Switchboard builders need a three-pole moulded case circuit breaker frame that switches, isolates and protects feeders. Electricians mount it upright, supply at the top, and fit a separately sold trip unit below. Handle up means ON, down means OFF, and a rest between them means tripped. It must trip even if the handle is held, and must not show OFF with welded contacts. Releases, auxiliary switches and front operators are added without opening the arcing spaces.

It works indoors and will be type-tested to UL 489 and IEC 60947-2. It sells at a middle price, so cost matters, but after safety. We make 60,000 a year. Like most switchgear makers we have press, moulding, machining, heat-treatment, plating, joining and assembly shops, and suppliers of castings, springs, electronics and fasteners.

Heights are from the lower edge, depths from the panel.

| Subject | Target or limit |
|---|---|
| Rating | 250 A, 600 V AC, 50/60 Hz |
| Breaking capacity | 100 kA at 240 V, 35 kA at 480 V, 18 kA at 600 V |
| Impulse withstand | 8 kV |
| Heat at 250 A, frame alone | at most 55 W |
| Case, to match neighbours | 160 high, 105 wide, front shoulder 82.5 deep, each ±1 mm |
| Depth over handle | at most 130 mm |
| Pole pitch | 35 ±0.3 mm |
| Panel screws | four M4 on 35 × 139 mm |
| Line cables | M8 lugs, palms to 24 mm wide, 14 N m |
| Trip unit | cover ends at height 48; three 18 × 4 mm tabs, M6, at height 40.8, depth 41.5; plunger pushes forwards at height 41, depth 68, 25 mm right of centre |
| Handle force | at most 120 N |
| Test trip | at most 4 mm and 20 N |
| Mass without trip unit | at most 2.0 kg |

## Design

**What the ratings ask of each pole**

Each pole carries 250 A continuously and must break 18 kA at 600 V. The first sets the copper section. The second asks for a long arc, quickly, in a closed space. The trip unit takes the lowest 48 mm and the lugs need the top 20 mm or so, which leaves about 90 mm of height for the contacts.

**One long gap or two short ones**

A single hinged arm is the simplest switch. I want about 24 mm of open gap per pole. With 29° of contact travel, a single arm would have to be 24 / (2 × sin 14.5°) = 48 mm long. In 90 mm of height that leaves about 42 mm for its pivot, the flexible braid it needs and arc plates for the whole gap.

I choose a rotating bridge with a contact at each end. The rotor turns 36°. The first 7° only unload the contact springs, and the other 29° open at least 12 mm at each of two breaks. There are two arcs in series and no braid.

**Fitting three poles into 105 mm**

Partitions moulded into the base would save parts. However, a common shaft lowered in from the front needs an open slot in every partition, and arc gas would cross there. Each pole therefore gets its own closed cassette of two BMC half shells, lapped 6 mm across the seam and riveted. Two 5 mm rods join the rotors through curved slots. The slots reach a radius of 17 mm and the rotor's disc is 18 mm, so the disc always covers them.

Three cassettes of 28.5 mm, two steel side plates of 1.5 mm and two gaps of 5 mm make 98.5 mm. That leaves 3.25 mm a side for clearance and case wall. A mechanism beside the poles cannot fit, so it sits astride the centre cassette and in front of it. Using that cassette as its frame also saves the weight of a separate bracket. Plastic spacers fill the gaps.

At this pitch the 24 mm palms of two lugs stand only 11 mm apart, and bare lugs can flash over. A 2 mm barrier therefore stands between each two line terminals, and the way round its back edge is about 38 mm. The shortest way, through the play round its foot, is about 20 mm. UL 489 asks for 25.4 mm through air and 50.8 mm over surfaces at 600 V, so the foot needs a deeper groove and the barrier side flanges, or the terminals need insulating covers. It rises 80 mm above the case, for lug barrels that end up to 70 mm above their screw; longer ones need a sleeve. Its foot slides in behind the beads of the pole ends, and the front cover locks it there.

**Copper that throws the contacts open**

The conductors are 18 × 4 mm copper: 250 A / 72 mm² = 3.5 A/mm². Each doubles back under its contact in a U, so its current runs against the current in the bridge. Fault current then throws the bridge open by up to 20° before the mechanism moves. The bridge is 6 mm thick and smallest beside its tip, about 53 mm² or 4.7 A/mm², but within 4 mm towards the middle it has over 60 mm².

The bridge floats on its pin, so both tips bear alike. Each contact spring gives about 45 N at 11.5 mm from the axis, and the tip sits at 27.5 mm: 45 × 11.5 / 27.5 = 19 N. Play and flex in pins and rods bring this down to an estimated 15 N. The fixed tips are AgNi and the moving ones AgSnO2.

Nine steel plates, 1.2 mm thick with 1.5 mm gaps, split each arc. A steel runner leads it off the fixed tip. Gas leaves through fibre baffles at the ends of the cassette, away from the operator.

**Closing speed that does not depend on the hand**

A handle linked directly to the rotors would let a slow hand draw an arc, and a held handle would stop a trip. I use a toggle instead. Two springs run from its knee to a yoke under the handle, and the contacts snap once the springs' pull crosses the toggle's balance point. Closed, the upper links rest about 5° short of straight, held there by the springs.

The toggle hangs on a cradle, the cradle on a latch, and the latch on a 4 mm half shaft. When the shaft turns, the cradle lifts by 14.5° and the links fold whatever the handle does. The handle then rests 13° below ON. OFF is at 29.5°, and pushing on to 32° resets the latch.

The springs pull an estimated 175 N each at dead centre, 7.4 mm from the yoke's pivot. At a grip radius of 52 mm, closing takes 2 × 175 × 7.4 / 52 = 50 N.

Horns on the lower links let the yoke kick a sticking toggle, and block the handle short of OFF if a contact is welded.

**Tripping by plunger, finger or release**

One lever on the half shaft serves all three. The trip unit lifts its 12 mm arm, the test button presses a second arm, and a finger reaches into the right accessory pocket. The button's 3.6 mm stroke turns the shaft about 29°, and the latch slips after about 17°. A pin on the yoke reaches into the left pocket to work switches. Both pockets lie outside the cassettes.

**Making 60,000 a year**

- **Base, shells and rotors:** compression-moulded BMC, which does not melt near an arc. It asks for draft and no snaps.
- **Covers and small plastic pieces:** injection moulded. The middle cover and spacers are PBT-GF30, the front cover, caps, surround, shield, button and phase barriers PC, and the handle PA6-GF30. Clips and catches belong here, because these plastics bend.
- **Conductors:** flat bar, pierced, bent to an inside radius of one thickness, and silvered.
- **Links, cranks and side plates:** blanked from 1.5 mm S355. The cradle and latch are case hardened against wear.
- **Rods and bridge pins:** cut from pultruded glass-fibre rod, which insulates.
- **Bought:** dowel pins, a roller, a retaining washer, rivets, tapping screws, M6 clinch nuts for the trip unit's tabs, and M3 inserts for front operators.

**Building outwards from the centre pole**

1. Close and rivet the centre cassette.
2. Add rods, cranks, side plates and linkage, then the yoke. Stretch the springs with their anchor pin.
3. Add the trip lever, spacers and outer cassettes.
4. Lower the pack into the base, with the terminals sliding under the cover sockets.
5. Fit the pocket caps and the middle cover, which holds the cassettes down, with four screws.
6. Slide in the two phase barriers. Add shield, handle and button. Hook on the front cover, which locks the barriers in, drive its two screws and stick on the labels.

**Check against the brief**

| Target | Verdict |
|---|---|
| 250 A | 3.5 A/mm² in the bars; temperature rise to be tested |
| Breaking capacity | not met until the rotor has its bridge catch; then to be tested to UL 489 and IEC 60947-2 |
| 600 V, 8 kV impulse | spacing between the line terminals missed, about 20 mm against 25.4 mm; impulse to be tested once that is mended; it relies on the phase barriers, so every breaker leaves our works with both in place, at some cost |
| Heat, 55 W | about 45 W estimated; to be tested |
| Case and pitch | met: 160 × 105 mm, shoulder 82.5 mm, pitch 35 mm; the phase barriers stand 80 mm above the case |
| Depth over handle | met: 56.5 + 59 = 115.5 mm with the handle square to the panel, limit 130 mm |
| Panel screws | met: 35 × 139 mm |
| Lugs | 24 mm palm met, narrowest way 24.8 mm; 14 N m needs a captive M8 nut behind each bar's plain 8.4 mm hole, which isn't in the model yet, and then a test |
| Trip unit | met: tab faces at height 40.8, depth 41.5; the arm lies in the plunger's path |
| Handle force | about 50 N to close; opening and reset to be worked out with the return spring, then tested |
| Test trip | stroke met at 3.6 mm of 4 mm; force to be tested |
| Mass | met: about 1.7 kg, limit 2.0 kg |
| Three positions, trip-free | met by the linkage: ON at 0°, tripped at 13°, OFF at 29.5°, and the cradle lifts with the handle held |
| No OFF with a weld | not met until the yoke has its return spring, so it can't yet count as an isolator; then to be tested, with the impulse across the open gaps |
| Accessories without opening poles | met: pocket floors at depth 56.6 mm, cassettes end at 54.5 mm |
| Middle price | not costed |

These weak spots stay open until mended:

- Contact force is modest, and play leaves only an estimated 1.3 to 1.6 mm of overtravel at the tips. This bears on heat, wear and welding. Stiffer contact springs and closer pin fits have to be worked out, with worn tips.
- Nothing latches a bridge that has been blown open, so the mechanism must follow before it falls back. The rotor needs a catch that holds the bridge open until then; what it takes from the contact force has to be worked out.
- With a weld, the handle can be forced to about 26.5° and may spring back only to 22°, which must still not read as OFF. A return spring must bring the yoke back to TRIPPED and let go of it there, or it would lift a tripped handle towards ON; its force has to be worked out, as it adds to the push towards OFF.
- The reset has only about 0.5 mm to spare under load. Tolerances and wear must be summed against it; if they use it up, the cradle's cam must lift further.

**Bridge catch and handle return are still missing**

The model below has neither of these yet. Both hold up release: without them a pole can weld in a fault, and a live feeder can pass for dead. The short spacing between the line terminals and the lack of captive M8 nuts hold it up too.

design.py (build123d, millimetres) builds the pieces and their assembly, and ends with product, the parts list, where each made piece names the folder of its shop programs. Its other words: bodies: what moves as one, the first standing still; joins: how the copies of a body hold; joints: a tree, each at 0 in the pose drawn; stops: copies that meet at the end of a range; loops: pins that close a linkage; followers: pushed along until they touch; springs: their two ends; order: each copy with the way it comes from, and how far; show: about six seconds of the product at work; stands: false if it is held, hung or bolted down; mounted: what a wall, door or bench holds; pushed: stays until it is moved on; yearly: how many are made in a year; spec: the ratings, loads, sizes and flows of such a product. Part 1 of 2:

FILE: design.py
"""Three-pole 250 A moulded case circuit breaker frame, switched ON, without its trip unit."""
from contextlib import contextmanager
from math import acos, atan2, cos, degrees, radians, sin, tan

from build123d import *


# Case pieces lie on their backs: X across, Y height, Z depth from the mounting panel.
WIDTH, HEIGHT, DEPTH, PITCH = 105, 160, 82.5, 35
WALL, DRAFT, SHUT_OFF, FIT = 2, 0.5, 3, 0.1
HALF, SIDES, CUT = WIDTH / 2, (-1, 1), Mode.SUBTRACT
POLES, GAPS = (-PITCH, 0, PITCH), (-PITCH / 2, PITCH / 2)
BAY_Y, ROOM_Y, POCKET_Y, STRIP_Y, SOCKET_Y, SHOULDER_Y = 48, 138.8, 140.6, 143, 149, 155.5
BACK_Z, FLOOR_Z, BAY_Z, LEG_Z, SILL_Z, SEAM_Z, SOCKET_Z, TOP_Z = 2, 2.5, 13, 17.5, 26, 44, 49, 61.5
SKIRT_Z, DECK_Z, STRIP_Z, PANEL_Z = 73.3, 78, 80.5, 91
ROOM_X, POCKET_X, RIB_X, TONGUE_X, STRIP_X = 49.85, 12.6, 9.3, 7, 51.2
RECESS_Y, RECESS, LEG_Y, KEY_Y = (81, 106), 0.6, 18.5, (150.6, 152.4)
POLE_X, BEAD_X, BEAD, SOCKET_X, REBATE_X = 14.7, 15.8, 2.4, 11.3, 51.6
SLOPE = [(114, 41), (136, TOP_Z)]  # the joint between base and middle cover rises here
MOUNT_Y, MOUNT_WELL = (10.5, 149.5), 7.8  # four M4 panel screws on 35 x 139
LOWER_MOUNTS, UPPER_MOUNTS = [[(x, y) for x in GAPS] for y in MOUNT_Y]
POST_Y, HOOD_Y, RIB_Y, ACCESSORY_X, ACCESSORY_Y, CORE_Y, HOLD_Z = 38.8, 45.6, 112, 39, (57, 125), 139.2, 54.6
HOOD_X, HOOD_Z, WELL_X, FINGER_X, STRIKER_X = (10, 29.6), 46, (13.5, 27.6), 33, 23
NOTCH_X, NOTCH_Y, NOTCH_Z, NOTCH_WALL = 48.1, (84.3, 89.2), 11, 1.4  # wire notches in the sides
CASE_SCREWS = [(42.5, SEAM_Z), (141.2, TOP_Z)]  # height and depth of the joint under each pair
LUG, COVER_SCREW, SCREW_SEAT_Z, SEAL_HOLE = 3, (45.8, 148), 77.4, (-25.9, 153.3)
ACCESS = (9.2, 7.8)  # oval way for the terminal key
BARRIER_Y, BARRIER_FOOT, BARRIER_LIP = 240, 2.6, (154.4, 76.4)  # top, half width of the foot, and the lip's lower back corner
PANEL_X, PANEL_Y, GRID_Y, GRID_PITCH, GRID_CELL, GRID_DEEP, GRID_COUNT = 50.3, 105, 75.8, 1.6, 1.15, 0.3, (59, 33)
PLAIN_FIELDS, KNOCK_OUTS = [(-38.5, -30, 88.6, 96), (29, 42, 60, 90)], (85, 93.5, 102)
INSERT_D, INSERT_HOLE = 4, 4.4
INSERTS = [(-7.4, 123.5, DEPTH), (7.4, 123.5, DEPTH), (31, 99, PANEL_Z), (-30.5, 58.2, PANEL_Z)]  # M3
SURROUND_X, SURROUND_Y, SURROUND_Z, SURROUND_WALL = 22.5, (54.2, 96), (93.7, 96), 1.4
WINDOW_X, WINDOW_Y, CLIP_X, CLIP_Y, CATCH_X, CATCH_Z = 8.8, (59, 91.7), 16, (55.3, 94.9), 38, 71
SILL_SLOPE, CLIP_SLOT, CATCH_RAMP = 13, (3.6, 93), 0.5
BUTTON, BUTTON_D, BUTTON_STROKE, BUTTON_LUG_Z = (16.3, 59.5), 5, 3.6, 87
UPPER_LABEL, LOWER_LABEL, FILM = (127.5, 153, 6.5, 61), (54.5, 80, 4.5, 73), 0.1

# Poles are drawn from the side about the rotor's axis: X height, Y depth, Z across. All
ROTOR = Vector(94, 28.5)
CASSETTE, SHELL, ROTOR_ROOM, SWEEP_HALF, CRANK_FLOOR, CHUTE_HALF = (88, 52), 14.25, 8.1, 4.4, 10.7, 11.1
CHAMBER, PLENUM, LAP, LAP_T = (22, 40.3, -4.5, 22.5), 1.8, 6, 1.6
CASSETTE_TOP = ROTOR.Y + CASSETTE[1] / 2
END_RIVET, FRAME_RIVETS, SHELL_GRIP = Vector(39.9, -21.9), (Vector(12, 22), Vector(8, -22)), 24
ROTOR_R, ROTOR_GAP, HUB_D, BRIDGE_PIN_D, BRIDGE_PIN_L = 18, 0.35, 8, 3, 28
ROD_D, ROD_R, ROD_ANGLE, ROD_LENGTH = 5, 14.2, 133, 98
ROTOR_TILT, POST = -12, Vector(9.8, -4.3)  # of the rotor's slot when ON, and the corner of a post beside it
BAR_W, BAR_T, BAR_BEND, BAR_CORNER, BAR_PLAY = 18, 4, 4, 1.5, 0.35
LOOP, RETURN_LEG, BACK_LEG, JOG, JOG_ANGLE = Vector(24, -14.5), 10, 5.5, 9.5, 60
LINE_END, LOAD_END = (65, MOUNT_Y[1] - ROTOR.X, 8.4), (60.5, 53.2, 8.7)  # end, hole and bore for an M8 lug and an M6 clinch nut
BRIDGE_T, BRIDGE_HALF, FLOAT = 6, 7.5, 0.3
WIPE, BLOW_OFF = 7, 20  # play and flex of pins and rods take up 4 degrees of the wipe
CONTACT, TIP_T, FIXED_TIP, MOVING_TIP, RUNNER = Vector(27.5, -4.5), 2, 8, 7, (6.8, 1.5)
SPRING_SEAT = Vector(-8, 11.5)
PLATE_T, PLATE_X, PLATE_YS, TAB, CHEEK_T = 1.2, 30.5, [-2.3 + 2.7 * n for n in range(9)], 6, 1.5
CONTACT_SPRING, RETURN_SPRING = (1.1, 6.8, 17), (0.4, 4.5, 9)  # wire, outside, fitted length

# Mechanism, as (height, depth). Angles count from the height towards the depth. Pivots, cams and latch are greased. All
PIN_D, THIN_PIN_D, GROOVE_D, SHEET, YOKE_T, CRADLE_T = 4, 3, 3.2, 1.5, 2, 2
YOKE_PIVOT, CRADLE_PIVOT, LINK_PIVOT = Vector(75.5, 56.5), Vector(84.5, 79.5), Vector(69, 74.5)
LATCH_PIVOT, TRIP_AXIS, STOP_PIN, RESET_PIN = Vector(59.5, 59), Vector(52.5, 71), Vector(100.5, 62), Vector(94, 59.2)
NOSE, LEDGE, LEDGE_ANGLE, PROP_ANGLE, FLAT_ANGLE, SHAFT_D = Vector(62.7, 66.2), 0.8, 3, 30, 56, 4
UPPER_LINK, LINK_ANGLE, CRANK_R, CRANK_ANGLE = 15.8, -57, 10, 64  # the knee stops 5 degrees short of centre
HANDLE_ON, HANDLE_SWING, RESET_SWING, TOGGLE_SWING, TRIP_SWING, LATCH_SWING = 15.5, 29.5, 32, 36, 14.5, 10.5
HANDLE_TRIPPED, HANDLE_KICK, KICK_FACE, CAM_FACES = 13, 21, 26, (-13, -44)
YOKE_X, YOKE_TOP, YOKE_BRIDGE, YOKE_BEND, ANCHOR_R, ANCHOR_ANGLE, TANG_W, TANG_TOP = 16.2, 31.2, (3.5, 10.5), 2, 29.6, 89, 12, 53
HUMP_R, HUMP_X, SHIELD_R, SHIELD_X, SKIRT_R, HANDLE_R = (33.3, 34.8), (18.7, 20.3), (35, 36.2), 11, (36.4, 37.5), 59
SHIELD_HALF, SHIELD_ON, SKIRT_ARC, SKIRT_X = 21.2, 10, 17.5, 9.5
LINK_X, CRANK_X, MAIN_SPRING_X, LEVER_W, LEVER_GRIP, LEVER_HUB = 12.6, 10.9, 7.6, 10.6, 4.8, 8.4
LATCH_SEAT, LEVER_SEAT = Vector(53, CASSETTE_TOP), Vector(BUTTON[1], 61.2)
LEVER_TIP, LEVER_TIP_R = Vector(BUTTON[1] - TRIP_AXIS.X, BUTTON_STROKE / 2), 1.2
FRAME_PIN_L, KNEE_PIN_L, LINK_PIN_L, ANCHOR_PIN_L, GROOVE_W, LINK_W, BOSS_D = 32, 28, 5, 36, 1.9, 7.2, 8.2
CRANK_STUD, YOKE_STUD, STUD_FLARE = (5, 1.7, 3.2), (6, 2.6, 4), 0.5  # bearing, its length, and the hole that the tail is riveted into
PIN_SEAT, LINK_SEAT, KNEE_BORE, STUD_PLAY = PIN_D - 0.03, THIN_PIN_D - 0.03, PIN_D + 0.03, 0.06
PIN_HEAD, NOTCH, NOTCH_R, NOTCH_FLOOR, KEY_FLAT, SLEEVE_WALL = (6, 1.2), 6, 0.5, -0.3, 1.3, 0.5
FRAME_X, LINKS_X, CLIP_AT = SHELL + SHEET, CRADLE_T / 2 + FIT, YOKE_X + YOKE_T + FIT
ANCHOR_GROOVES = [(s * x - GROOVE_W / 2, s * x + GROOVE_W / 2) for s in SIDES for x in (MAIN_SPRING_X, (ANCHOR_PIN_L - GROOVE_W) / 2)]
RESET_GROOVE = (-CLIP_AT, -CLIP_AT - 0.65)  # for a retaining washer DIN 6799 3.2
SPACER_X = (FRAME_X + PITCH - SHELL) / 2


def polar(r, angle):
    return Vector(r, 0).rotate(Axis.Z, angle)


def bearing(v):
    return degrees(atan2(v.Y, v.X))


def turned(point, centre, angle):
    return centre + (point - centre).rotate(Axis.Z, angle)


KNEE = LINK_PIVOT + polar(UPPER_LINK, LINK_ANGLE)
CRANK_PIN = ROTOR + polar(CRANK_R, CRANK_ANGLE)
ROD = polar(ROD_R, ROD_ANGLE)
SPRING_PIN = YOKE_PIVOT + polar(ANCHOR_R, ANCHOR_ANGLE)
PULL = (SPRING_PIN - KNEE).normalized()
HOOKS = (KNEE - PULL * PIN_D / 2, SPRING_PIN + PULL * GROOVE_D / 2)
MAIN_SPRING = (1.8, 9.4, (HOOKS[1] - HOOKS[0]).length)
HORN = SPRING_SEAT + (CONTACT_SPRING[2], 0)
FOLDED = turned(KNEE, LINK_PIVOT, -TOGGLE_SWING) - ROTOR
ROTOR_SWING = bearing(FOLDED) - CRANK_ANGLE - degrees(
    acos((FOLDED.length**2 + CRANK_R**2 - (KNEE - CRANK_PIN).length ** 2) / (2 * FOLDED.length * CRANK_R)))
JOG_LEG = (JOG - (2 * BAR_BEND + BAR_T) * (1 - cos(radians(JOG_ANGLE)))) / sin(radians(JOG_ANGLE))
TERMINAL_BACK = LOOP.Y - BAR_BEND - BAR_T + JOG
JOG_END = LOOP.X + BACK_LEG + (2 * BAR_BEND + BAR_T) * sin(radians(JOG_ANGLE)) + JOG_LEG * cos(radians(JOG_ANGLE))
END_VIEW = Plane.XZ.rotated((0, 0, 180))  # looks along the height of a case piece


@contextmanager
def extruded(start, end, mode=Mode.ADD, plane=Plane.XY, taper=0):
    """Extrudes the sketch that is drawn inside it from one level over the plane to another."""
    with BuildSketch(mode=Mode.PRIVATE) as sketch:
        yield sketch
    solids = extrude(sketch.sketch, abs(end - start), dir=(0, 0, 1), mode=Mode.PRIVATE).solids()
    if taper:
        solids = [s.draft(s.faces().filter_by(Plane.XY, reverse=True), Plane.XY, taper) for s in solids]
    add([plane.offset(start).location * (s if end > start else s.mirror(Plane.XY)) for s in solids], mode=mode)


def drafted(start, end, mode=Mode.ADD, plane=Plane.XY):
    """A moulded boss or pocket, which narrows towards its end."""
    return extruded(start, end, mode, plane, DRAFT)


def rect(x0, x1, y0, y1, r=0, mode=Mode.ADD):
    with Locations(((x0 + x1) / 2, (y0 + y1) / 2)):
        size = abs(x1 - x0), abs(y1 - y0)
        RectangleRounded(*size, r, mode=mode) if r else Rectangle(*size, mode=mode)


def bands(centres, half, y0, y1, r=0, mode=Mode.ADD):
    for x in centres:
        rect(x - half, x + half, y0, y1, r, mode)


def discs(d, *centres, mode=Mode.ADD):
    with Locations(*centres):
        Circle(d / 2, mode=mode)


def outline(*points, r=0, mode=Mode.ADD):
    with BuildSketch(mode=Mode.PRIVATE) as shape:
        Polygon(*points, align=None)
        if r:
            fillet(shape.vertices(), r)
    add(shape.sketch, mode=mode)


def arm(a, b, width, mode=Mode.ADD):
    with Locations((a + b) / 2):
        SlotCenterToCenter((b - a).length, width, rotation=bearing(b - a), mode=mode)


def arc_slot(centre, start, angle, width, mode=Mode.ADD):
    SlotArc(Edge.make_three_point_arc(*[turned(start, centre, angle * k) for k in (0, 0.5, 1)]), width, mode=mode)


def sector(radii, half_angle):
    Circle(radii[1])
    Circle(radii[0], mode=CUT)
    outline((0, 0), *[polar(2 * radii[1], 90 + a) for a in both(half_angle)], mode=Mode.INTERSECT)


def both(x):
    return -x, x


def pair(x, y):
    return (-x, y), (x, y)


# ---------------------------------------------------------------- case
def pole_end(x, y):
    """The beaded end of a pole, which phase barriers and terminal covers slide on."""
    bands([x], BEAD_X, y, y + BEAD, r=1)


def case_outline():
    outline((-HALF, 5.5), (-STRIP_X, HEIGHT - SHOULDER_Y), (STRIP_X, HEIGHT - SHOULDER_Y), (HALF, 5.5),
            (HALF, 154), (STRIP_X, SHOULDER_Y), (-STRIP_X, SHOULDER_Y), (-HALF, 154))
    bands(POLES, POLE_X, 0, HEIGHT)
    low, high = RECESS_Y
    for s in SIDES:
        outline((s * HALF, low), (s * (HALF - RECESS), low + 1), (s * (HALF - RECESS), high - 1), (s * HALF, high), mode=CUT)


def joint_profile():
    """All that lies in front of the base, seen from the side."""
    outline((-30, LEG_Z), (BAY_Y - 0.7, LEG_Z), (BAY_Y + 0.3, SEAM_Z), (RECESS_Y[1], SEAM_Z), (108, SLOPE[0][1]), *SLOPE,
            (HEIGHT + 30, TOP_Z), (HEIGHT + 30, 120), (-30, 120))


def terminal_pockets(mode=Mode.ADD):
    """Pockets with grooved ribs, and the oblong sockets for a terminal cover."""
    with drafted(HEIGHT, POCKET_Y, mode, END_VIEW):
        bands(POLES, RIB_X, -1, 20)
        bands(POLES, POCKET_X, 6.5, 10.5)
        bands(POLES, POCKET_X, 13.5, SOCKET_Z)
    face = ROTOR.Y + TERMINAL_BACK + BAR_T
    with drafted(POCKET_Y, ROOM_Y - 1, mode, END_VIEW):  # room for the palm of a 120 mm2 lug
        bands(POLES, POCKET_X - 0.2, face - 0.5, face + 9)
    sockets = [x + s * SOCKET_X for x in POLES for s in SIDES]
    with extruded(HEIGHT, HEIGHT - 1.8, mode, END_VIEW, taper=12):
        bands(sockets, 2.7, 51.3, 59.5, r=0.8)
    with drafted(HEIGHT, HEIGHT - 6, mode, END_VIEW):
        bands(sockets, 1.9, 53, 58)


def cap_ways(mode=Mode.ADD):
    with drafted(TOP_Z, SOCKET_Z - 1, mode):
        bands(POLES, POCKET_X - 0.5, POCKET_Y - 0.3, SOCKET_Y)
        bands(POLES, TONGUE_X + 0.2, SOCKET_Y, HEIGHT + 1)
        bands(POLES, TONGUE_X + 1.3, KEY_Y[0] - 0.2, KEY_Y[1] + 0.2)  # grooves for the caps' keys


def leg_gaps(mode=Mode.ADD):
    with drafted(0, LEG_Y, mode, END_VIEW):
        bands(POLES, RIB_X, -1, LEG_Z + 1)
        for z in ((-1, 9.5), (12, 15)):
            bands(POLES, POCKET_X, *z)
    with drafted(LEG_Y, BAY_Y + 2, mode, END_VIEW):  # gas ducts under the bay
        bands(POLES, RIB_X - 0.5, FLOOR_Z + 0.5, BAY_Z - 1.8)


def rebates(mode=Mode.ADD):
    for s in SIDES:
        with extruded(s * REBATE_X, s * WIDTH, mode, Plane.YZ):  # along the sloping joint
            outline((107, 42), (108, 38.5), (115, 38.5), (131, 53.5), (131.5, 59))


def wire_notches(mode=Mode.ADD):
    with extruded(0, NOTCH_Z, mode, taper=SHUT_OFF):
        bands(both(HALF), HALF - NOTCH_X, *NOTCH_Y)


def make_base():
    with BuildPart() as base:
        with drafted(DECK_Z, BACK_Z):
            case_outline()
        with drafted(TOP_Z, BACK_Z):
            bands(POLES, BEAD_X, HEIGHT - BEAD - 0.4, HEIGHT, r=1.1)
        with drafted(LEG_Z, BACK_Z):
            for x in POLES:
                pole_end(x, 0)
        with drafted(BACK_Z, 0):  # pad that lies on the panel
            rect(*both(50.6), 6, 154.2)
        with extruded(*both(WIDTH), CUT, Plane.YZ):
            joint_profile()
            outline((-1, 0), (4.2, 0), (4, 6), (-1, 6))
        rebates(CUT)
        with drafted(TOP_Z, FLOOR_Z, CUT):  # room for the cassettes
            rect(*both(ROOM_X), 2 * ROTOR.X - ROOM_Y, ROOM_Y, r=1)
        with drafted(SEAM_Z, SILL_Z, CUT):
            rect(*both(ROOM_X - 0.3), BAY_Y - 2, BAY_Y + 4)
        with drafted(LEG_Z, BAY_Z, CUT):  # floor of the trip unit's bay
            rect(*both(ROOM_X), LEG_Y + 4.2, BAY_Y - 0.7)
        for low, top in ((119, CASSETTE_TOP - FIT), (ROOM_Y - 2.6, TOP_Z)):  # walls between the line conductors
            with drafted(FLOOR_Z, top):
                bands(GAPS, 2.6, low, ROOM_Y + 1.5, r=1)
        with drafted(FLOOR_Z, NOTCH_Z + NOTCH_WALL):  # walls behind the wire notches
            bands(both(NOTCH_X + 0.5), NOTCH_WALL + 0.5, NOTCH_Y[0] - NOTCH_WALL, NOTCH_Y[1] + NOTCH_WALL)
        with drafted(BAY_Z, SEAM_Z):  # screw posts
            bands(GAPS, 3.2, POST_Y, BAY_Y + 1.5, r=1.5)
        with drafted(TOP_Z, ROTOR.Y + TERMINAL_BACK, CUT):  # seats of the terminals
            bands(POLES, BAR_W / 2 + 0.7, ROOM_Y - 2, POCKET_Y + 1)
        terminal_pockets(CUT)
        cap_ways(CUT)
        leg_gaps(CUT)
        wire_notches(CUT)
        with drafted(LEG_Z, LEG_Z - 1.5, CUT):
            bands(GAPS, 3.6, -1, LEG_Y + 5)
        with drafted(LEG_Z - 1.5, LEG_Z - 1):
            discs(6.8, *LOWER_MOUNTS)
        with drafted(LEG_Z, 0, CUT):
            discs(4.8, *LOWER_MOUNTS)
        with drafted(0, LEG_Z, CUT):
            bands(GAPS, 1.1, 4, 6.7)
        with drafted(TOP_Z, LEG_Z, CUT):
            discs(5.3, *UPPER_MOUNTS)
        with drafted(0, LEG_Z, CUT):
            discs(5.4, *UPPER_MOUNTS)
        for y, z in CASE_SCREWS:
            with extruded(z, z - 12, CUT):
                discs(2.5, *pair(GAPS[1], y))
    return base.part


def hump(r, half, low):
    """The drum over the yoke, from the deck's underside up."""
    with BuildPart(mode=Mode.PRIVATE) as drum:
        with drafted(DECK_Z - WALL, 100):
            rect(*both(half), low, HEIGHT)
        with extruded(*both(HALF), Mode.INTERSECT, Plane.YZ):
            discs(2 * r, YOKE_PIVOT)
    return drum.part


def button_stem(grow=0):
    """Dovetail section of the button's stem, about the button's axis."""
    outline((2.3 - 9 * grow, -1.2 - grow), (2.9, -1.2 - grow), (4.3 + grow, -2.2 - grow), (4.3 + grow, 2.2 + grow),
            (2.9, 1.2 + grow), (2.3 - 9 * grow, 1.2 + grow))


def skirt_profile(top):
    outline((78, DECK_Z), (81.2, SKIRT_Z), (top, SKIRT_Z), (top + 3.4, DECK_Z))


def deck_openings(mode=Mode.ADD):
    """All that is sunk into the middle cover from the front."""
    with drafted(DECK_Z, HOLD_Z + WALL, mode):  # accessory pockets
        bands(both(ACCESSORY_X), 10, *ACCESSORY_Y, r=1.5)
    with drafted(DECK_Z, SKIRT_Z, mode):
        discs(MOUNT_WELL, *UPPER_MOUNTS)
        discs(11.2, *pair(*COVER_SCREW))
        bands(both(HALF), 6, 143.3, 151.3)
    with drafted(SKIRT_Z, TOP_Z, mode):
        discs(4.7, *UPPER_MOUNTS)
    with drafted(SKIRT_Z, TOP_Z + WALL, mode):  # blind, so that no arc gas reaches the cover screws
        discs(3.5, *pair(*COVER_SCREW))
    with drafted(DECK_Z, DECK_Z - 6, mode):
        discs(2, SEAL_HOLE)
    with drafted(DECK_Z, BARRIER_LIP[1] - FIT, mode):  # seats for the lips of the phase barriers
        bands(GAPS, BARRIER_FOOT + 2 * FIT, BARRIER_LIP[0] - FIT, HEIGHT)
    with drafted(DECK_Z, TOP_Z + LUG, mode):  # screw wells
        discs(6.3, *pair(GAPS[1], CASE_SCREWS[1][0]))
    for s in SIDES:
        with extruded(s * (ROOM_X - 2), s * WIDTH, mode, Plane.YZ):
            skirt_profile(112.2)
    with drafted(DECK_Z, SOCKET_Z, mode):  # wire outlets
        bands(both(HALF), 4, 81.8, 84.6)
    with drafted(DECK_Z, CATCH_Z, mode):  # ways for the catches
        bands(both(CATCH_X), 4.4, BAY_Y + WALL - FIT, BAY_Y + 7)


def make_middle_cover():
    with BuildPart() as cover:
        with drafted(DECK_Z, SLOPE[0][1]):
            case_outline()
            rect(*both(WIDTH), BAY_Y, SHOULDER_Y, mode=Mode.INTERSECT)
        with extruded(*both(WIDTH), Mode.INTERSECT, Plane.YZ):
            joint_profile()
        with drafted(DECK_Z, HOOD_Z):  # hoods over the trip bar's ends, between the ways to the load screws
            for s in SIDES:
                rect(s * HOOD_X[0], s * HOOD_X[1], HOOD_Y, BAY_Y + 1)
        with drafted(SEAM_Z + LUG, SEAM_Z):  # screw lugs
            bands(GAPS, 5.2, POST_Y, BAY_Y + 1, r=2)
        with drafted(SLOPE[0][1], DECK_Z - WALL, CUT):
            rect(*both(ROOM_X - 0.2), BAY_Y + WALL - 0.2, ROOM_Y - 1.6, r=1)
            for s in SIDES:
                rect(s * WELL_X[0], s * WELL_X[1], BAY_Y - 0.7, BAY_Y + 5)
        with drafted(SEAM_Z, DECK_Z - 3, CUT):  # way of the arm that the trip unit lifts
            rect(STRIKER_X - 0.6, WELL_X[1] - 0.4, HOOD_Y - 0.3, BAY_Y)
        with drafted(DECK_Z - WALL, HOLD_Z):  # accessory pockets and ribs, which hold the cassettes down
            bands(both(ACCESSORY_X), 12, ACCESSORY_Y[0] - WALL, ACCESSORY_Y[1] + WALL)
            rect(*both(28), RIB_Y - WALL / 2, RIB_Y + WALL / 2)
            bands(both(8), WALL / 2, RIB_Y, ROOM_Y - 1)
        with drafted(HOLD_Z, DECK_Z - 3, CUT):  # windows where releases work the trip lever, and switches feel the reset pin
            rect(WELL_X[1] - 2, FINGER_X + 0.7, ACCESSORY_Y[0] - 3, 63)
            rect(2 - WELL_X[1], -FINGER_X - 0.7, 86.8, 96.8)
        with drafted(TOP_Z, HOLD_Z):  # lips that shut the terminal pockets off from the mechanism
            rect(*both(ROOM_X - 0.8), ROOM_Y - 1.7, ROOM_Y - 0.2)
            bands(GAPS, 2.3, 0, HEIGHT, mode=CUT)
        add(hump(HUMP_R[1], HUMP_X[1], BAY_Y + 0.5))
        for s in SIDES:
            with extruded(s * (SHIELD_X + 0.25), s * (SHIELD_X + 1.5), plane=Plane.YZ):  # rails of the shield
                discs(2 * SHIELD_R[1] - 0.4, YOKE_PIVOT)
                rect(0, HEIGHT, 0, DECK_Z, mode=CUT)
        add(hump(HUMP_R[0], HUMP_X[0], BAY_Y + WALL + 0.3), mode=CUT)
        with drafted(DECK_Z, 100, CUT):  # slot for the handle's stem
            rect(*both(7.6), 62, 91.2)
        with drafted(PANEL_Z, DECK_Z - WALL, CUT), Locations(BUTTON):
            button_stem(0.25)
        with drafted(PANEL_Z, DEPTH, CUT), Locations(BUTTON):
            rect(-3.2, 5, -3, 3)
        with drafted(DECK_Z, BUTTON_LUG_Z - BUTTON_STROKE), Locations(BUTTON):  # post that stops the button
            discs(3.3, (7.1, 0))
        with drafted(TOP_Z, DECK_Z, CUT):  # channels to the terminal screws
            for x in POLES:
                arm(Vector(x, MOUNT_Y[1] - 0.7), Vector(x, HEIGHT), ACCESS[1] + 0.3)
        with drafted(TOP_Z, SKIRT_Z - WALL, CUT):  # coring
            bands(both(45.6), 4.7, ROOM_Y + 1, 143.8)
            bands(both(45.6), 4.7, 152.2, 153.8)
        with drafted(TOP_Z, DECK_Z - WALL, CUT):
            rect(*both(9), CORE_Y, 143)
            bands(both(9), 3, CORE_Y, 153.5, r=1)
            bands(both(26), 3, CORE_Y, 150.5, r=1)
            bands(both(33), 7, CORE_Y, 143)
            bands(both(42), 8.3, CORE_Y, 141.2)
        deck_openings(CUT)
        for y, z in CASE_SCREWS:
            with extruded(z, z + LUG, CUT):
                discs(3.3, *pair(GAPS[1], y))
        with drafted(SEAM_Z, CATCH_Z, CUT):  # ledges for the front cover's catches
            bands(both(CATCH_X), 4.8, BAY_Y + 1.2, BAY_Y + 5)
    return cover.part


def grid_cells():
    """Middles of the panel's square dimples; the surround, two plain fields and the inserts stay free."""
    plain = [(*both(SURROUND_X), *SURROUND_Y), *PLAIN_FIELDS]
    plain += [(x - 2.3, x + 2.3, y - 2.3, y + 2.3) for x, y, _ in INSERTS]
    cells = [place.position + (0, GRID_Y) for place in GridLocations(GRID_PITCH, GRID_PITCH, *GRID_COUNT).local_locations]
    edge = GRID_CELL / 2
    return [c for c in cells if not any(x0 - edge < c.X < x1 + edge and y0 - edge < c.Y < y1 + edge for x0, x1, y0, y1 in plain)]


def drum_room(mode=Mode.ADD):
    with extruded(DECK_Z, DEPTH + 0.3, mode, taper=SHUT_OFF):
        rect(*both(HUMP_X[1] + 0.5), BAY_Y - 1, BAY_Y + 4)


def make_front_cover():
    with BuildPart() as cover:
        with drafted(DECK_Z, SKIRT_Z):  # side skirts
            bands(both(HALF - 0.9), 0.9, BAY_Y, STRIP_Y)
        with extruded(*both(WIDTH), Mode.INTERSECT, Plane.YZ):
            skirt_profile(108.6)
        with drafted(SKIRT_Z, DECK_Z, CUT):
            for y in KNOCK_OUTS:
                rect(*both(WIDTH), y - 0.4, y + 0.4)
        with drafted(DECK_Z, STRIP_Z):
            rect(*both(STRIP_X), STRIP_Y - 1, SHOULDER_Y)
            bands(POLES, POLE_X, STRIP_Y, HEIGHT)
            bands(both(48), 2.8, HEIGHT - BEAD, HEIGHT, r=1)
        with extruded(*both(HALF), Mode.INTERSECT, Plane.YZ):  # rounded top edge
            rect(0, HEIGHT, 60, STRIP_Z, r=2.4)
        with drafted(DECK_Z, DEPTH):
            rect(*both(HALF), BAY_Y, STRIP_Y, r=1)
        fillet(cover.edges().group_by(Axis.Z)[-1], 0.6)
        with extruded(DEPTH - 0.7, PANEL_Z, taper=3):
            rect(*both(PANEL_X), BAY_Y + FIT, PANEL_Y, r=1.6)
        fillet(cover.edges().group_by(Axis.Z)[-1], 0.6)
        with drafted(DECK_Z, DEPTH - WALL, CUT):
            rect(*both(HALF - WALL), BAY_Y + WALL, STRIP_Y - WALL, r=1)
        with extruded(DEPTH - WALL, PANEL_Z - WALL, CUT, taper=3):
            rect(*both(PANEL_X - WALL), BAY_Y + WALL + FIT, PANEL_Y - WALL, r=1)
        drum_room(CUT)
        for s in SIDES:
            with extruded(s * (HALF - 4.5), s * (HALF - 0.8), plane=Plane.YZ):  # toe that tucks under the trip unit's cover
                outline((BAY_Y + 1, DECK_Z), (45.6, DECK_Z), (44.4, 79.6), (44.6, 81.8), (46.6, 81.8), (46.9, 80), (BAY_Y + 1, 80), r=0.6)
            with extruded(s * CATCH_X - 4, s * CATCH_X + 4, plane=Plane.YZ), Locations((BAY_Y + WALL, CATCH_Z)):  # catch
                outline((0.1, 0), (-0.5, -CATCH_RAMP), (-0.5, -1), (0.4, -2.8), (1.2, -2.8), (1.6, 19), (-0.5, 19), (-0.5, 7.2), (0, 7.2))
        with drafted(DECK_Z, SKIRT_Z):
            discs(10.6, *pair(*COVER_SCREW))
        with drafted(STRIP_Z, SKIRT_Z, CUT):
            with Locations(*[(x, MOUNT_Y[1]) for x in POLES]):
                SlotOverall(*ACCESS, rotation=90)
            discs(MOUNT_WELL, *UPPER_MOUNTS)
            discs(3.3, SEAL_HOLE)
            discs(4.7, *pair(*COVER_SCREW))
        with drafted(STRIP_Z, SCREW_SEAT_Z, CUT):
            discs(8.5, *pair(*COVER_SCREW))
        with extruded(PANEL_Z - WALL, PANEL_Z, CUT):
            rect(*both(SURROUND_X - SURROUND_WALL), *CLIP_Y)
        with extruded(*both(SKIRT_X + 0.5), CUT, Plane.YZ):  # room for the handle's skirt
            discs(2 * SKIRT_R[1] + 0.6, YOKE_PIVOT)
            rect(0, HEIGHT, 0, PANEL_Z - WALL, mode=CUT)
        for x, y, z in INSERTS:
            with drafted(z - WALL, z - INSERT_HOLE):
                discs(2 * INSERT_D, (x, y))
            with extruded(z, z - INSERT_HOLE, CUT):
                discs(INSERT_D, (x, y))
        with Locations(*[cell + (0, 0, PANEL_Z) for cell in grid_cells()]):
            Box(GRID_CELL, GRID_CELL, 2 * GRID_DEEP, mode=CUT)
    return cover.part


def make_pocket_cap():
    """Drawn from above: X across, Y depth, Z height."""
    front = DECK_Z - FIT
    with BuildPart() as cap:
        with drafted(HEIGHT - 1, SHOULDER_Y):
            rect(*both(POLE_X), TOP_Z + FIT, front)
        with extruded(-front, -TOP_Z - FIT, plane=Plane.XZ):
            pole_end(0, HEIGHT - BEAD)
        with drafted(KEY_Y[0], HEIGHT):
            rect(*both(TONGUE_X), SOCKET_Z, TOP_Z - FIT)
        with extruded(HEIGHT - 3, HEIGHT):
            rect(*both(TONGUE_X - FIT), TOP_Z - 1, TOP_Z + 1)
        with extruded(*KEY_Y):  # keys
            rect(*both(TONGUE_X + 1.1), SOCKET_Z + 1, TOP_Z - 1)
        with drafted(KEY_Y[0], SHOULDER_Y, CUT):
            rect(*both(TONGUE_X - 1.8), SOCKET_Z - 1, TOP_Z + 1)
        with extruded(SHOULDER_Y, HEIGHT - 1):
            rect(*both(TONGUE_X - FIT), TOP_Z - 1, TOP_Z + 1)
        with drafted(HEIGHT, HEIGHT - 2.6, CUT):
            rect(*both(13), 64, 76)
            rect(*both(5.2), 51.3, 65)
        with extruded(-64, -51, plane=Plane.XZ):  # vault over the terminal screw
            discs(14, (0, HEIGHT - 7.9))
            rect(*both(8), 0, HEIGHT - 3, mode=CUT)
    return cap.part


def make_phase_barrier():
    """Its foot slides in behind the beads of two poles, and its lip lies under the front cover."""
    low, high, front = SHOULDER_Y + FIT, HEIGHT - BEAD - 0.4 - FIT, DECK_Z - FIT
    lip_y, lip_z = BARRIER_LIP
    with BuildPart() as barrier:
        with extruded(*both(WALL / 2), plane=Plane.YZ):
            rect(SHOULDER_Y + 1, BARRIER_Y, BACK_Z, STRIP_Z, r=3)
        for s in SIDES:
            with drafted(0, s * BARRIER_FOOT, plane=Plane.YZ):
                outline((low, BACK_Z + 1), (high, BACK_Z + 1), (high, front), (lip_y, front), (lip_y, lip_z), (low, lip_z))
    return barrier.part


def dome(inset):
    (low, high), (edge, crown) = SURROUND_Y, SURROUND_Z
    r = (SURROUND_X**2 + (crown - edge) ** 2) / (2 * (crown - edge))
    with BuildPart(mode=Mode.PRIVATE) as solid:
        with extruded(PANEL_Z, crown + 1, taper=2):
            rect(*both(SURROUND_X - inset), low + inset, high - inset, r=0.5)
        with extruded(0, HEIGHT, Mode.INTERSECT, END_VIEW):
            discs(2 * (r - inset), (0, crown - r))
    return solid.part


def windows(mode=Mode.ADD):
    (low, high), crown, back = WINDOW_Y, SURROUND_Z[1], 85
    with BuildPart(mode=Mode.PRIVATE) as openings:
        with drafted(crown, back):
            rect(*both(WINDOW_X), low, high)
        with extruded(*both(HALF), CUT, Plane.YZ):  # sloping sill
            outline((low, crown), (low, back), (low + (crown - back) * tan(radians(SILL_SLOPE)), back))
        with drafted(crown, back):
            rect(*both(WINDOW_X), SURROUND_Y[0] + 1.2, low - 0.8)  # slot for a padlock device
            discs(BUTTON_D + 0.4, BUTTON)
    add(openings.part, mode=mode)


def clip_slots(mode=Mode.ADD):
    """Free the surround's clips from its wall, so that they can bend."""
    with drafted(PANEL_Z, CLIP_SLOT[1], mode):
        for y in SURROUND_Y:
            bands(both(CLIP_X), CLIP_SLOT[0], y - SURROUND_WALL - 0.2, y + SURROUND_WALL + 0.2)


def make_surround():
    low, (edge, crown), wall = SURROUND_Y[0], SURROUND_Z, SURROUND_WALL
    with BuildPart() as surround:
        add(dome(0))
        add(dome(wall), mode=CUT)
        with drafted(crown - 1, 86):  # window frame; its lips keep handle and shield on their drum
            rect(*both(SKIRT_X + 0.4 + wall), low + wall + FIT, WINDOW_Y[1] + wall)
        with drafted(edge + 0.3, PANEL_Z + 0.2):
            discs(BUTTON_D + 2.6, BUTTON)
            rect(0, HALF, 0, BUTTON[1] - 1.8, mode=CUT)
        clip_slots(CUT)
        for y, s in zip(CLIP_Y, (1, -1)):
            for x in both(CLIP_X):
                with extruded(x - 2.5, x + 2.5, plane=Plane.YZ), Locations((y, PANEL_Z - WALL)):  # clips
                    outline(*[(s * a, b) for a, b in ((0.05, 0), (-0.3, 0), (-0.3, -0.4), (0.4, -1.6), (1.1, -1.6), (1.2, 5), (0.05, 5))])
        windows(CUT)
        with extruded(*both(SHIELD_X + 1), CUT, Plane.YZ):
            discs(2 * SHIELD_R[1] + 0.4, YOKE_PIVOT)
        with extruded(*both(SKIRT_X + 0.4), CUT, Plane.YZ):
            discs(2 * SKIRT_R[1] + 0.6, YOKE_PIVOT)
    return surround.part


def make_handle():
    """Drawn from the side about the yoke's pivot, pointing along Y."""

    def grip(inset):
        with BuildPart(mode=Mode.PRIVATE) as solid:
            for r, half, side, crown in ((SKIRT_R[0], 8, 3.3, 4.3), (HANDLE_R, 7.8, 2.2, 2.8)):
                with BuildSketch(Plane.ZX.offset(r)) as section:
                    with BuildLine():
                        for s in SIDES:
                            ThreePointArc((-half, s * (side - inset)), (0, s * (crown - inset)), (half, s * (side - inset)))
                            ThreePointArc((s * half, inset - side), (s * (half + 0.2), 0), (s * half, side - inset))
                    make_face()
                    fillet(section.vertices(), 1.2)
            loft()
            fillet(solid.faces().sort_by(Axis.Y)[-1].edges(), 1)
        return solid.part

    with BuildPart() as handle:
        with extruded(*both(SKIRT_X)):
            sector(SKIRT_R, SKIRT_ARC)
        with extruded(0, HANDLE_R, Mode.INTERSECT, Plane.ZX) as plan:  # the skirt's lower edge is bowed, with round corners
            discs(100, (0, 39.1))
            rect(*both(8.2), -HALF, 0, mode=Mode.INTERSECT)
            fillet(plan.vertices().group_by(Axis.Y)[0], 1.2)
            rect(*both(HALF), -3, HALF)
        add(grip(0))
        with extruded(*both(5), CUT):  # grip grooves
            with Locations((0, HANDLE_R - 7)), GridLocations(0, 2.5, 1, 4):
                RectangleRounded(12, 1.2, 0.5)
        add(grip(0.3))
        with extruded(*both(7.2)):  # stem
            rect(*both(3), HUMP_R[0], SKIRT_R[0] + 0.5)
        with extruded(*both(TANG_W / 2 + 0.05), CUT):  # socket, 0.06 tight on the yoke's tang
            rect(*both(YOKE_T / 2 - 0.03), 0, TANG_TOP)
    return handle.part


def make_shield():
    with BuildPart() as shield:
        with extruded(*both(SHIELD_X)):
            sector(SHIELD_R, 45)
            rect(*both(SHIELD_HALF), 0, HANDLE_R, mode=Mode.INTERSECT)
        with extruded(*both(7.5), CUT):  # the stem drags it by the ends of this slot
            rect(-5.8, 6.9, 0, HANDLE_R)
    return shield.part


def make_test_button():
    """The trip lever's spring returns it."""
    with BuildPart() as button:
        with drafted(PANEL_Z + 0.2, 94.7):
            Circle(BUTTON_D / 2)
        fillet(button.edges().sort_by(Axis.Z)[-1], 0.3)
        with extruded(PANEL_Z - 1.1, PANEL_Z + 0.2):  # flange, stem and stop lug
            rect(-2.8, 4.3, *both(BUTTON_D / 2 + 0.05))
        with drafted(PANEL_Z - 1.1, TRIP_AXIS.Y + LEVER_TIP.Y + LEVER_TIP_R):
            button_stem()
        with extruded(BUTTON_LUG_Z, BUTTON_LUG_Z + 1.7):
            rect(4, 9.4, *both(1.9))
    return button.part


def make_label(size):
    with BuildPart() as label:
        with extruded(0, FILM):
            rect(*size, r=1.5)
    return label.part


def make_upper_label():
    return make_label(UPPER_LABEL)


def make_lower_label():
    return make_label(LOWER_LABEL)


# ---------------------------------------------------------------- poles
def conductor_profile(end, play=0):
    """The blow-off loop and the step to the terminal, from the side."""
    r = BAR_BEND + BAR_T / 2
    with BuildLine(mode=Mode.PRIVATE) as path:
        run = Line(LOOP + (RETURN_LEG + play, r), LOOP + (0, r))
        for angle, length in ((180, BACK_LEG), (JOG_ANGLE, JOG_LEG), (-JOG_ANGLE, 0)):
            bend = JernArc(run @ 1, run % 1, r, angle)
            run = Line(bend @ 1, bend @ 1 + (bend % 1) * (length or end - (bend @ 1).X))
    trace(path.line, BAR_T + 2 * play)


def make_conductor(end, hole, bore, corner=0):
    with BuildPart() as bar:
        with extruded(*both(BAR_W / 2)):
            conductor_profile(end)
        if corner:
            fillet(bar.edges().filter_by(Axis.Y).group_by(Axis.X)[-1], corner)
        with extruded(0, CASSETTE[1], CUT, Plane.XZ):
            discs(bore, (hole, 0))
    return bar.part


def make_line_terminal():
    return make_conductor(*LINE_END, BAR_CORNER)


def make_load_strap():
    return make_conductor(*LOAD_END)


def twice(sketch):
    """Repeats the line end's half of a sketch at the load end."""
    add(sketch.sketch_local.rotate(Axis.Z, 180))


def lap(play=0):
    """Rims and rivet bosses of the left shell, which reach across the seam into the right one."""
    edge, boss = CASSETTE[1] / 2, 3 + play
    for s in SIDES:
        rect(*both(HALF), s * (edge - LAP_T - play), s * HALF)
        rect(s * (END_RIVET.X - boss), s * HALF, s * (END_RIVET.Y + boss), -s * HALF, r=boss)
    for rivet in FRAME_RIVETS:
        arm(rivet, Vector(rivet.X, 2 * rivet.Y), 2 * boss)
    RectangleRounded(CASSETTE[0] + 10 * play, CASSETTE[1] + 10 * play, 1.5, mode=Mode.INTERSECT)


def rod_ways(play, past=0, mode=Mode.ADD):
    for rod in both(ROD):
        arc_slot(Vector(), rod, ROTOR_SWING + past, ROD_D + 2 * play, mode)


def make_shell(left):
    """Half of a pole's cassette."""
    floor, back, loop = CONTACT.Y - TIP_T - FIT, CHAMBER[1] - 1.4, 2 * (BAR_BEND + BAR_T)
    with BuildPart() as shell:
        with drafted(0, SHELL):
            RectangleRounded(*CASSETTE, 1.5)
        with drafted(0, SWEEP_HALF, CUT) as sweeps:  # way of the bridge
            outline((0, 0), (16.2, -9.8), (20, floor), (back, floor), (back, 21), (23, 21), (13.5, 17.4), (7, 19.4), (0, 20))
            twice(sweeps)
        with drafted(0, ROTOR_ROOM, CUT) as rooms:
            rect(CHAMBER[1] - 1, CHAMBER[1] + PLENUM, CHAMBER[2] + 3, CHAMBER[3])  # gathers the gas behind the baffle
            rect(CHAMBER[1] - 1, CASSETTE[0], CHAMBER[3] - 7, CHAMBER[3])  # vent
            twice(rooms)
            Circle(ROTOR_R + ROTOR_GAP)
        with drafted(0, CHUTE_HALF, CUT) as chambers:
            rect(*CHAMBER)
            twice(chambers)
        with drafted(0, BAR_W / 2 + BAR_PLAY, CUT) as grooves:
            conductor_profile(CASSETTE[0], BAR_PLAY)
            bands([CONTACT.X], 2, LOOP.Y, LOOP.Y + BAR_BEND - FIT, mode=CUT)  # pad that sets the fixed tip's level
            twice(grooves)
        # The wall between each loop and the bridge reaches across the seam too
        with drafted(BAR_W / 2 + BAR_PLAY, 0.2 - SWEEP_HALF) if left else drafted(0, SWEEP_HALF, CUT) as walls:
            rect(12.5, CONTACT.X - FIXED_TIP / 2 - 0.6, -20 if left else -20.3, CONTACT.Y)
            discs(loop + (3.7 if left else 8), LOOP, mode=Mode.INTERSECT)
            discs(loop + (0.5 if left else 0), LOOP, mode=CUT)
            twice(walls)
        with drafted(ROTOR_ROOM, SHELL, CUT):  # their ends stop the rotors
            rod_ways(0.3, past=-1)
        with extruded(0, SHELL, CUT):
            Circle(HUB_D / 2)
        with drafted(SHELL, CRANK_FLOOR, CUT):
            Circle(ROTOR_R + 0.8)
        with drafted(SHELL, LINK_X - 0.2, CUT):  # way of the lower link
            outline((0, 0), (6, 16), (-1, 30), (-32, 30), (-14, 9))
        with drafted(SHELL, NOTCH_X - NOTCH_WALL - PITCH - 0.3, CUT), Locations(-ROTOR):  # clears the wire notch
            rect(NOTCH_Y[0] - WALL, NOTCH_Y[1] + WALL, 0, NOTCH_Z + 2 * WALL)
        with drafted(0, -LAP) if left else drafted(0, LAP + 0.2, CUT):
            lap(0 if left else FIT)
        if left:
            with extruded(*both(1.1)), Locations(LATCH_SEAT - ROTOR):  # pip in the latch's spring
                rect(*both(1.2), -0.5, 2)
        with drafted(-LAP, SHELL, CUT):
            discs(3.4, *FRAME_RIVETS, *both(END_RIVET))
        with drafted(SHELL, SHELL_GRIP / 2, CUT):
            discs(5.4, *FRAME_RIVETS, *both(END_RIVET))
    return shell.part


def make_right_shell():
    return make_shell(left=False)


def make_left_shell():
    return make_shell(left=True).mirror(Plane.XY)


def bridge_slot(length):
    """Half of the way through the rotor, with the seat and the pip of one contact spring."""
    x, y, grow = SPRING_SEAT.X, SPRING_SEAT.Y - CONTACT_SPRING[1] / 2, length * tan(radians(DRAFT))
    with BuildPart(mode=Mode.PRIVATE) as slot:
        with drafted(length, -POST.X, plane=Plane.YZ):
            rect(*both(2 * length), *both(BRIDGE_T / 2 + 0.25 + grow))
            rect(y - 0.8 - grow, 2 * length, *both(CONTACT_SPRING[1] / 2 + 0.3 + grow))
        with extruded(*both(SHELL), Mode.INTERSECT):
            outline(-POST, POST, POST + polar(length, -DRAFT), (length, length), (x, length), (x, y - 1))
        with extruded(x, x + 2, CUT, Plane.YZ, taper=10):
            discs(3.8, (SPRING_SEAT.Y, 0))
    return slot.part


def make_rotor():
    with BuildPart() as rotor:
        for s in SIDES:
            with extruded(0, s * (ROTOR_ROOM - 0.25), taper=1):
                Circle(ROTOR_R)
            with drafted(s * ROTOR_ROOM, 0, CUT):
                discs(ROD_D + 2 * FIT, *both(polar(ROD_R, ROD_ANGLE - ROTOR_TILT)))
        with extruded(*both(CRANK_FLOOR)):
            Circle(HUB_D / 2 - FIT)
        with extruded(*both(SHELL), CUT):
            Circle((BRIDGE_PIN_D + FIT) / 2)
        for s in SIDES:
            with drafted(s * CRANK_FLOOR, s * BRIDGE_T, CUT):  # lead-ins to the pin's seats
                Circle(BRIDGE_PIN_D / 2 + 2 * FIT)
        slot = bridge_slot(ROTOR_R + 1)
        with PolarLocations(0, 2):
            add(slot, mode=CUT)
    return rotor.part


def make_contact_bridge():
    """Floats in the rotor with a contact at each end. A spring pushes each horn; fault current throws it open against them."""
    x, y, seat, end = HORN.X, HORN.Y + CONTACT_SPRING[1] / 2, CONTACT.Y + TIP_T, CONTACT.X + MOVING_TIP / 2
    heel = Vector(12.5, POST.Y - 0.02).rotate(Axis.Z, WIPE)  # rests on the rotor's post while the contacts are open
    belly, back = [[Vector(p).rotate(Axis.Z, ROTOR_TILT) for p in points] for points in (
        [(1.5, -BRIDGE_HALF), (8.7, -4.5), (10.3, -2.9), heel],
        [(x + 3.4, y - 0.8), (x + 0.6, y + 1.6), (x - 1.1, y + 1.1), (x, y + 0.1), (x, BRIDGE_HALF + 0.1)])]
    half = [*belly, Vector(end - MOVING_TIP - 0.7, seat), Vector(end + 0.5, seat), Vector(end + 0.5, 3.8), Vector(20, 7.3), *back]
    with BuildPart() as bridge:
        with extruded(*both(BRIDGE_T / 2)):
            outline(*half, *[-p for p in half], r=0.4)
            Circle(BRIDGE_PIN_D / 2 + FLOAT, mode=CUT)  # loose, so that both tips bear alike
    return bridge.part


def make_tip(length, width, thickness=TIP_T):
    with BuildPart() as tip:
        with extruded(0, thickness):
            RectangleRounded(length, width, 0.5)
    return tip.part


def make_fixed_contact():
    return make_tip(FIXED_TIP, FIXED_TIP)


def make_moving_contact():
    return make_tip(MOVING_TIP, BRIDGE_T)


def make_arc_runner():
    """Leads the arc's foot off the fixed tip and under the stack of plates."""
    return make_tip(RUNNER[0], FIXED_TIP, RUNNER[1])


def make_arc_plate():
    half = CHUTE_HALF - FIT - CHEEK_T
    tab = [(TAB / 2, half), (TAB / 2, half + CHEEK_T - 0.5), (TAB / 2 - 0.3, half + CHEEK_T)]
    side = [(3, 1.5), (2, 4), (-8, 5), (-8, half), *[(-a, b) for a, b in tab], *reversed(tab), (7.5, half)]
    with BuildPart() as plate:
        with extruded(*both(PLATE_T / 2)):
            outline(*side, *[(a, -b) for a, b in reversed(side)])
    return plate.part


def make_chute_cheek():
    with BuildPart() as cheek:
        with extruded(0, CHEEK_T):
            rect(CHAMBER[0] + 0.2, CHAMBER[1] - 1.6, CHAMBER[2] + 0.2, CHAMBER[3] - 0.2, r=0.5)
            for y in PLATE_YS:  # 0.06 tight on the tabs
                bands([PLATE_X], TAB / 2 - 0.03, y - (PLATE_T + FIT) / 2, y + (PLATE_T + FIT) / 2, mode=CUT)
    return cheek.part


def make_vent_baffle():
    with BuildPart() as baffle:
        with extruded(0, 1):
            Rectangle(CHAMBER[3] - CHAMBER[2] - 0.3, 2 * (CHUTE_HALF - FIT))
            with GridLocations(5.9, 6.3, 4, 3):
                Circle(1.5, mode=CUT)
    return baffle.part


def make_spacer():
    seat, half = LEVER_SEAT - ROTOR, (PITCH - SHELL - FRAME_X) / 2 - 0.25
    with BuildPart() as spacer:
        with drafted(0, half):
            outline((24, -26), (24, 25.9), (0, 25.9), (-6, 21), (-27, 21), (-30, seat.Y + 3), (-39, seat.Y + 3), (-43.5, 24),
                    (-43.5, -6), (-31, -6), (-31, -26), r=1)
            bands([seat.X], 2.45, seat.Y, seat.Y + 4, mode=CUT)
        with drafted(0, 1.2):  # pip in the trip lever's spring
            bands([seat.X], 1.2, seat.Y - 1, seat.Y + 2)
        with drafted(half, 1, CUT):
            outline((21.5, -17), (21.5, 17), (-41, 17), (-41, -3.5), (-28.5, -3.5), (-28.5, -17), r=1)
        with extruded(0, half, CUT):
            rod_ways(0.4)
            discs(5.5, *FRAME_RIVETS)
        mirror(about=Plane.XY)
    return spacer.part


# ---------------------------------------------------------------- mechanism
def reset_pin(swing):
    return turned(RESET_PIN, YOKE_PIVOT, swing)


def make_side_plate():
    stop = YOKE_BRIDGE[1]
    with BuildPart() as plate:
        with extruded(0, SHEET):
            discs(2 * ANCHOR_R - PIN_D - 1, YOKE_PIVOT)
            rect(0, HEIGHT, 0, YOKE_PIVOT.Y + 10, mode=CUT)
            outline((48.3, 75.3), (48.3, 66), (56.5, 55.5), (73.5, 44), (75.5, 22), (98, 2.7), (106, 2.7), (113.5, 22),
                    (110.6, 55), (104, 68), (90, 75.3), r=2)
            discs(7.2, CRADLE_PIVOT)
            with Locations(Pos(YOKE_PIVOT) * Rot(Z=-HANDLE_ON)):  # horn that stops the yoke at ON
                outline((stop, 16), (21, 16), (stop + 3.2, YOKE_TOP - 1.5), (stop, YOKE_TOP - 0.2), r=0.5)
            discs(PIN_SEAT, CRADLE_PIVOT, LATCH_PIVOT, STOP_PIN, mode=CUT)
            discs(SHAFT_D + FIT, TRIP_AXIS, mode=CUT)
            arc_slot(YOKE_PIVOT, RESET_PIN, RESET_SWING - 0.9, PIN_D + 0.6, CUT)  # its end stops the yoke in the reset
            with Locations(ROTOR):
                discs(3.1, *FRAME_RIVETS, mode=CUT)
                rod_ways(0.5, mode=CUT)
        stud_hole(YOKE_STUD, YOKE_PIVOT)
    return plate.part


def yoke_leg():
    """The main springs hold its fork on the stud, and the anchor pin in its notch."""
    reset, root = reset_pin(HANDLE_ON) - YOKE_PIVOT, YOKE_TOP - YOKE_T - YOKE_BEND
    fork, way = YOKE_STUD[0] + FIT, polar(1, ANCHOR_ANGLE + HANDLE_ON)
    outline((-5.4, -3.5), (5.4, -3.5), reset, (YOKE_BRIDGE[1], root - 3), (YOKE_BRIDGE[1], root), (YOKE_BRIDGE[0], root),
            (YOKE_BRIDGE[0], root - 2.5), (-9.6, root - 2.5), (-7, 20.5))
    arm(Vector(), reset, 8.4)
    with Locations(Rot(Z=bearing(way))):
        rect(ANCHOR_R - 6, ANCHOR_R + 1.8, *both(4), r=1)
    arm(way * (ANCHOR_R + FIT / 2), way * HANDLE_R, GROOVE_D + FIT, CUT)
    arm(Vector(), Vector(0, -fork), fork, CUT)
    discs(PIN_D + FIT, reset, mode=CUT)


def make_yoke():
    outer = YOKE_BEND + YOKE_T
    with BuildPart() as yoke:
        with extruded(*YOKE_BRIDGE, plane=Plane.YZ):
            rect(0, YOKE_TOP, *both(YOKE_X + YOKE_T), r=outer)
            rect(0, YOKE_TOP - YOKE_T, *both(YOKE_X), r=YOKE_BEND, mode=CUT)
            rect(0, YOKE_TOP - outer, *both(HALF), mode=CUT)
        for s in SIDES:
            with extruded(s * YOKE_X, s * (YOKE_X + YOKE_T)):
                yoke_leg()
        with extruded(*both(TANG_W / 2)):  # tang for the handle
            rect(-YOKE_T / 2, 20, YOKE_TOP - YOKE_T, 70, r=outer)
            rect(YOKE_T / 2, 20, YOKE_TOP, 70, r=YOKE_BEND, mode=CUT)
            rect(-YOKE_T, YOKE_BRIDGE[1], 0, TANG_TOP, mode=Mode.INTERSECT)
    return yoke.part


def tangent(pin, angle, before, after):
    """Two ends of an edge that runs at this angle, with the pin touching it on its right."""
    touch = pin + polar(PIN_D / 2, angle + 90)
    return touch - polar(before, angle), touch + polar(after, angle)

def make_cradle():
    """Its nose lies under the latch; its edges stop the knee, take the reset pin and meet the stop pin."""
    cocking = tangent(reset_pin(HANDLE_SWING), CAM_FACES[0], 3.5, 1.2)
    resting = tangent(turned(reset_pin(HANDLE_TRIPPED), CRADLE_PIVOT, TRIP_SWING), CAM_FACES[1], 3.1, 1)  # holds the handle at TRIPPED
    with BuildPart() as cradle:
        with extruded(*both(CRADLE_T / 2)):
            outline(NOSE + polar(2, LEDGE_ANGLE), *[turned(NOSE, CRADLE_PIVOT, TRIP_SWING * k) for k in (0, 0.5, 1)], (75.5, 64.5),
                    *tangent(KNEE, LINK_ANGLE, 3, 2), (84.5, 62), *cocking, *resting,
                    *tangent(turned(STOP_PIN, CRADLE_PIVOT, TRIP_SWING), 22, 2, 2.5), (105, 72), CRADLE_PIVOT + (2.2, 3),
                    CRADLE_PIVOT + (-1.5, 3.4), LINK_PIVOT + (-1, 3.4), LINK_PIVOT + (-3.5, 0.3), r=0.2)
            discs(BOSS_D, CRADLE_PIVOT)
            discs(LINK_W + 0.4, LINK_PIVOT)
            discs(PIN_D + FIT, CRADLE_PIVOT, mode=CUT)
            discs(THIN_PIN_D + FIT, LINK_PIVOT, mode=CUT)
    return cradle.part


def make_latch():
    """The cradle's nose pushes its ledge aside at 27 degrees, unless the trip bar props it."""
    prop = TRIP_AXIS + polar(SHAFT_D / 2, PROP_ANGLE)
    x, y = LATCH_SEAT.X, LATCH_SEAT.Y + RETURN_SPRING[2]
    with BuildPart() as latch:
        with extruded(*both(CRADLE_T / 2)):
            outline(prop, prop + polar(2.5, PROP_ANGLE + 90), (56, 75.3), NOSE + (0, 1.8), NOSE + polar(LEDGE, LEDGE_ANGLE),
                    NOSE - polar(0.4, LEDGE_ANGLE), LATCH_PIVOT + (3.6, 1.5), LATCH_PIVOT, (x + 3.2, y), (x + 1.4, y),
                    (x + 1.4, y - 2.5), (x - 1.4, y - 2.5), (x - 1.4, y), (x - 2.1, y), (x - 1.4, y + 2.6), (57, y + 3.5),
                    prop + polar(2.8, PROP_ANGLE - 20))  # sloped, so that the returning bar pushes the tip out
            discs(BOSS_D, LATCH_PIVOT)
            discs(PIN_D + FIT, LATCH_PIVOT, mode=CUT)
    return latch.part


def make_upper_link():
    with BuildPart() as link:
        with extruded(0, SHEET):
            arm(Vector(), Vector(UPPER_LINK, 0), LINK_W)
            discs(LINK_SEAT, (0, 0), mode=CUT)
            discs(PIN_SEAT, (UPPER_LINK, 0), mode=CUT)
    return link.part
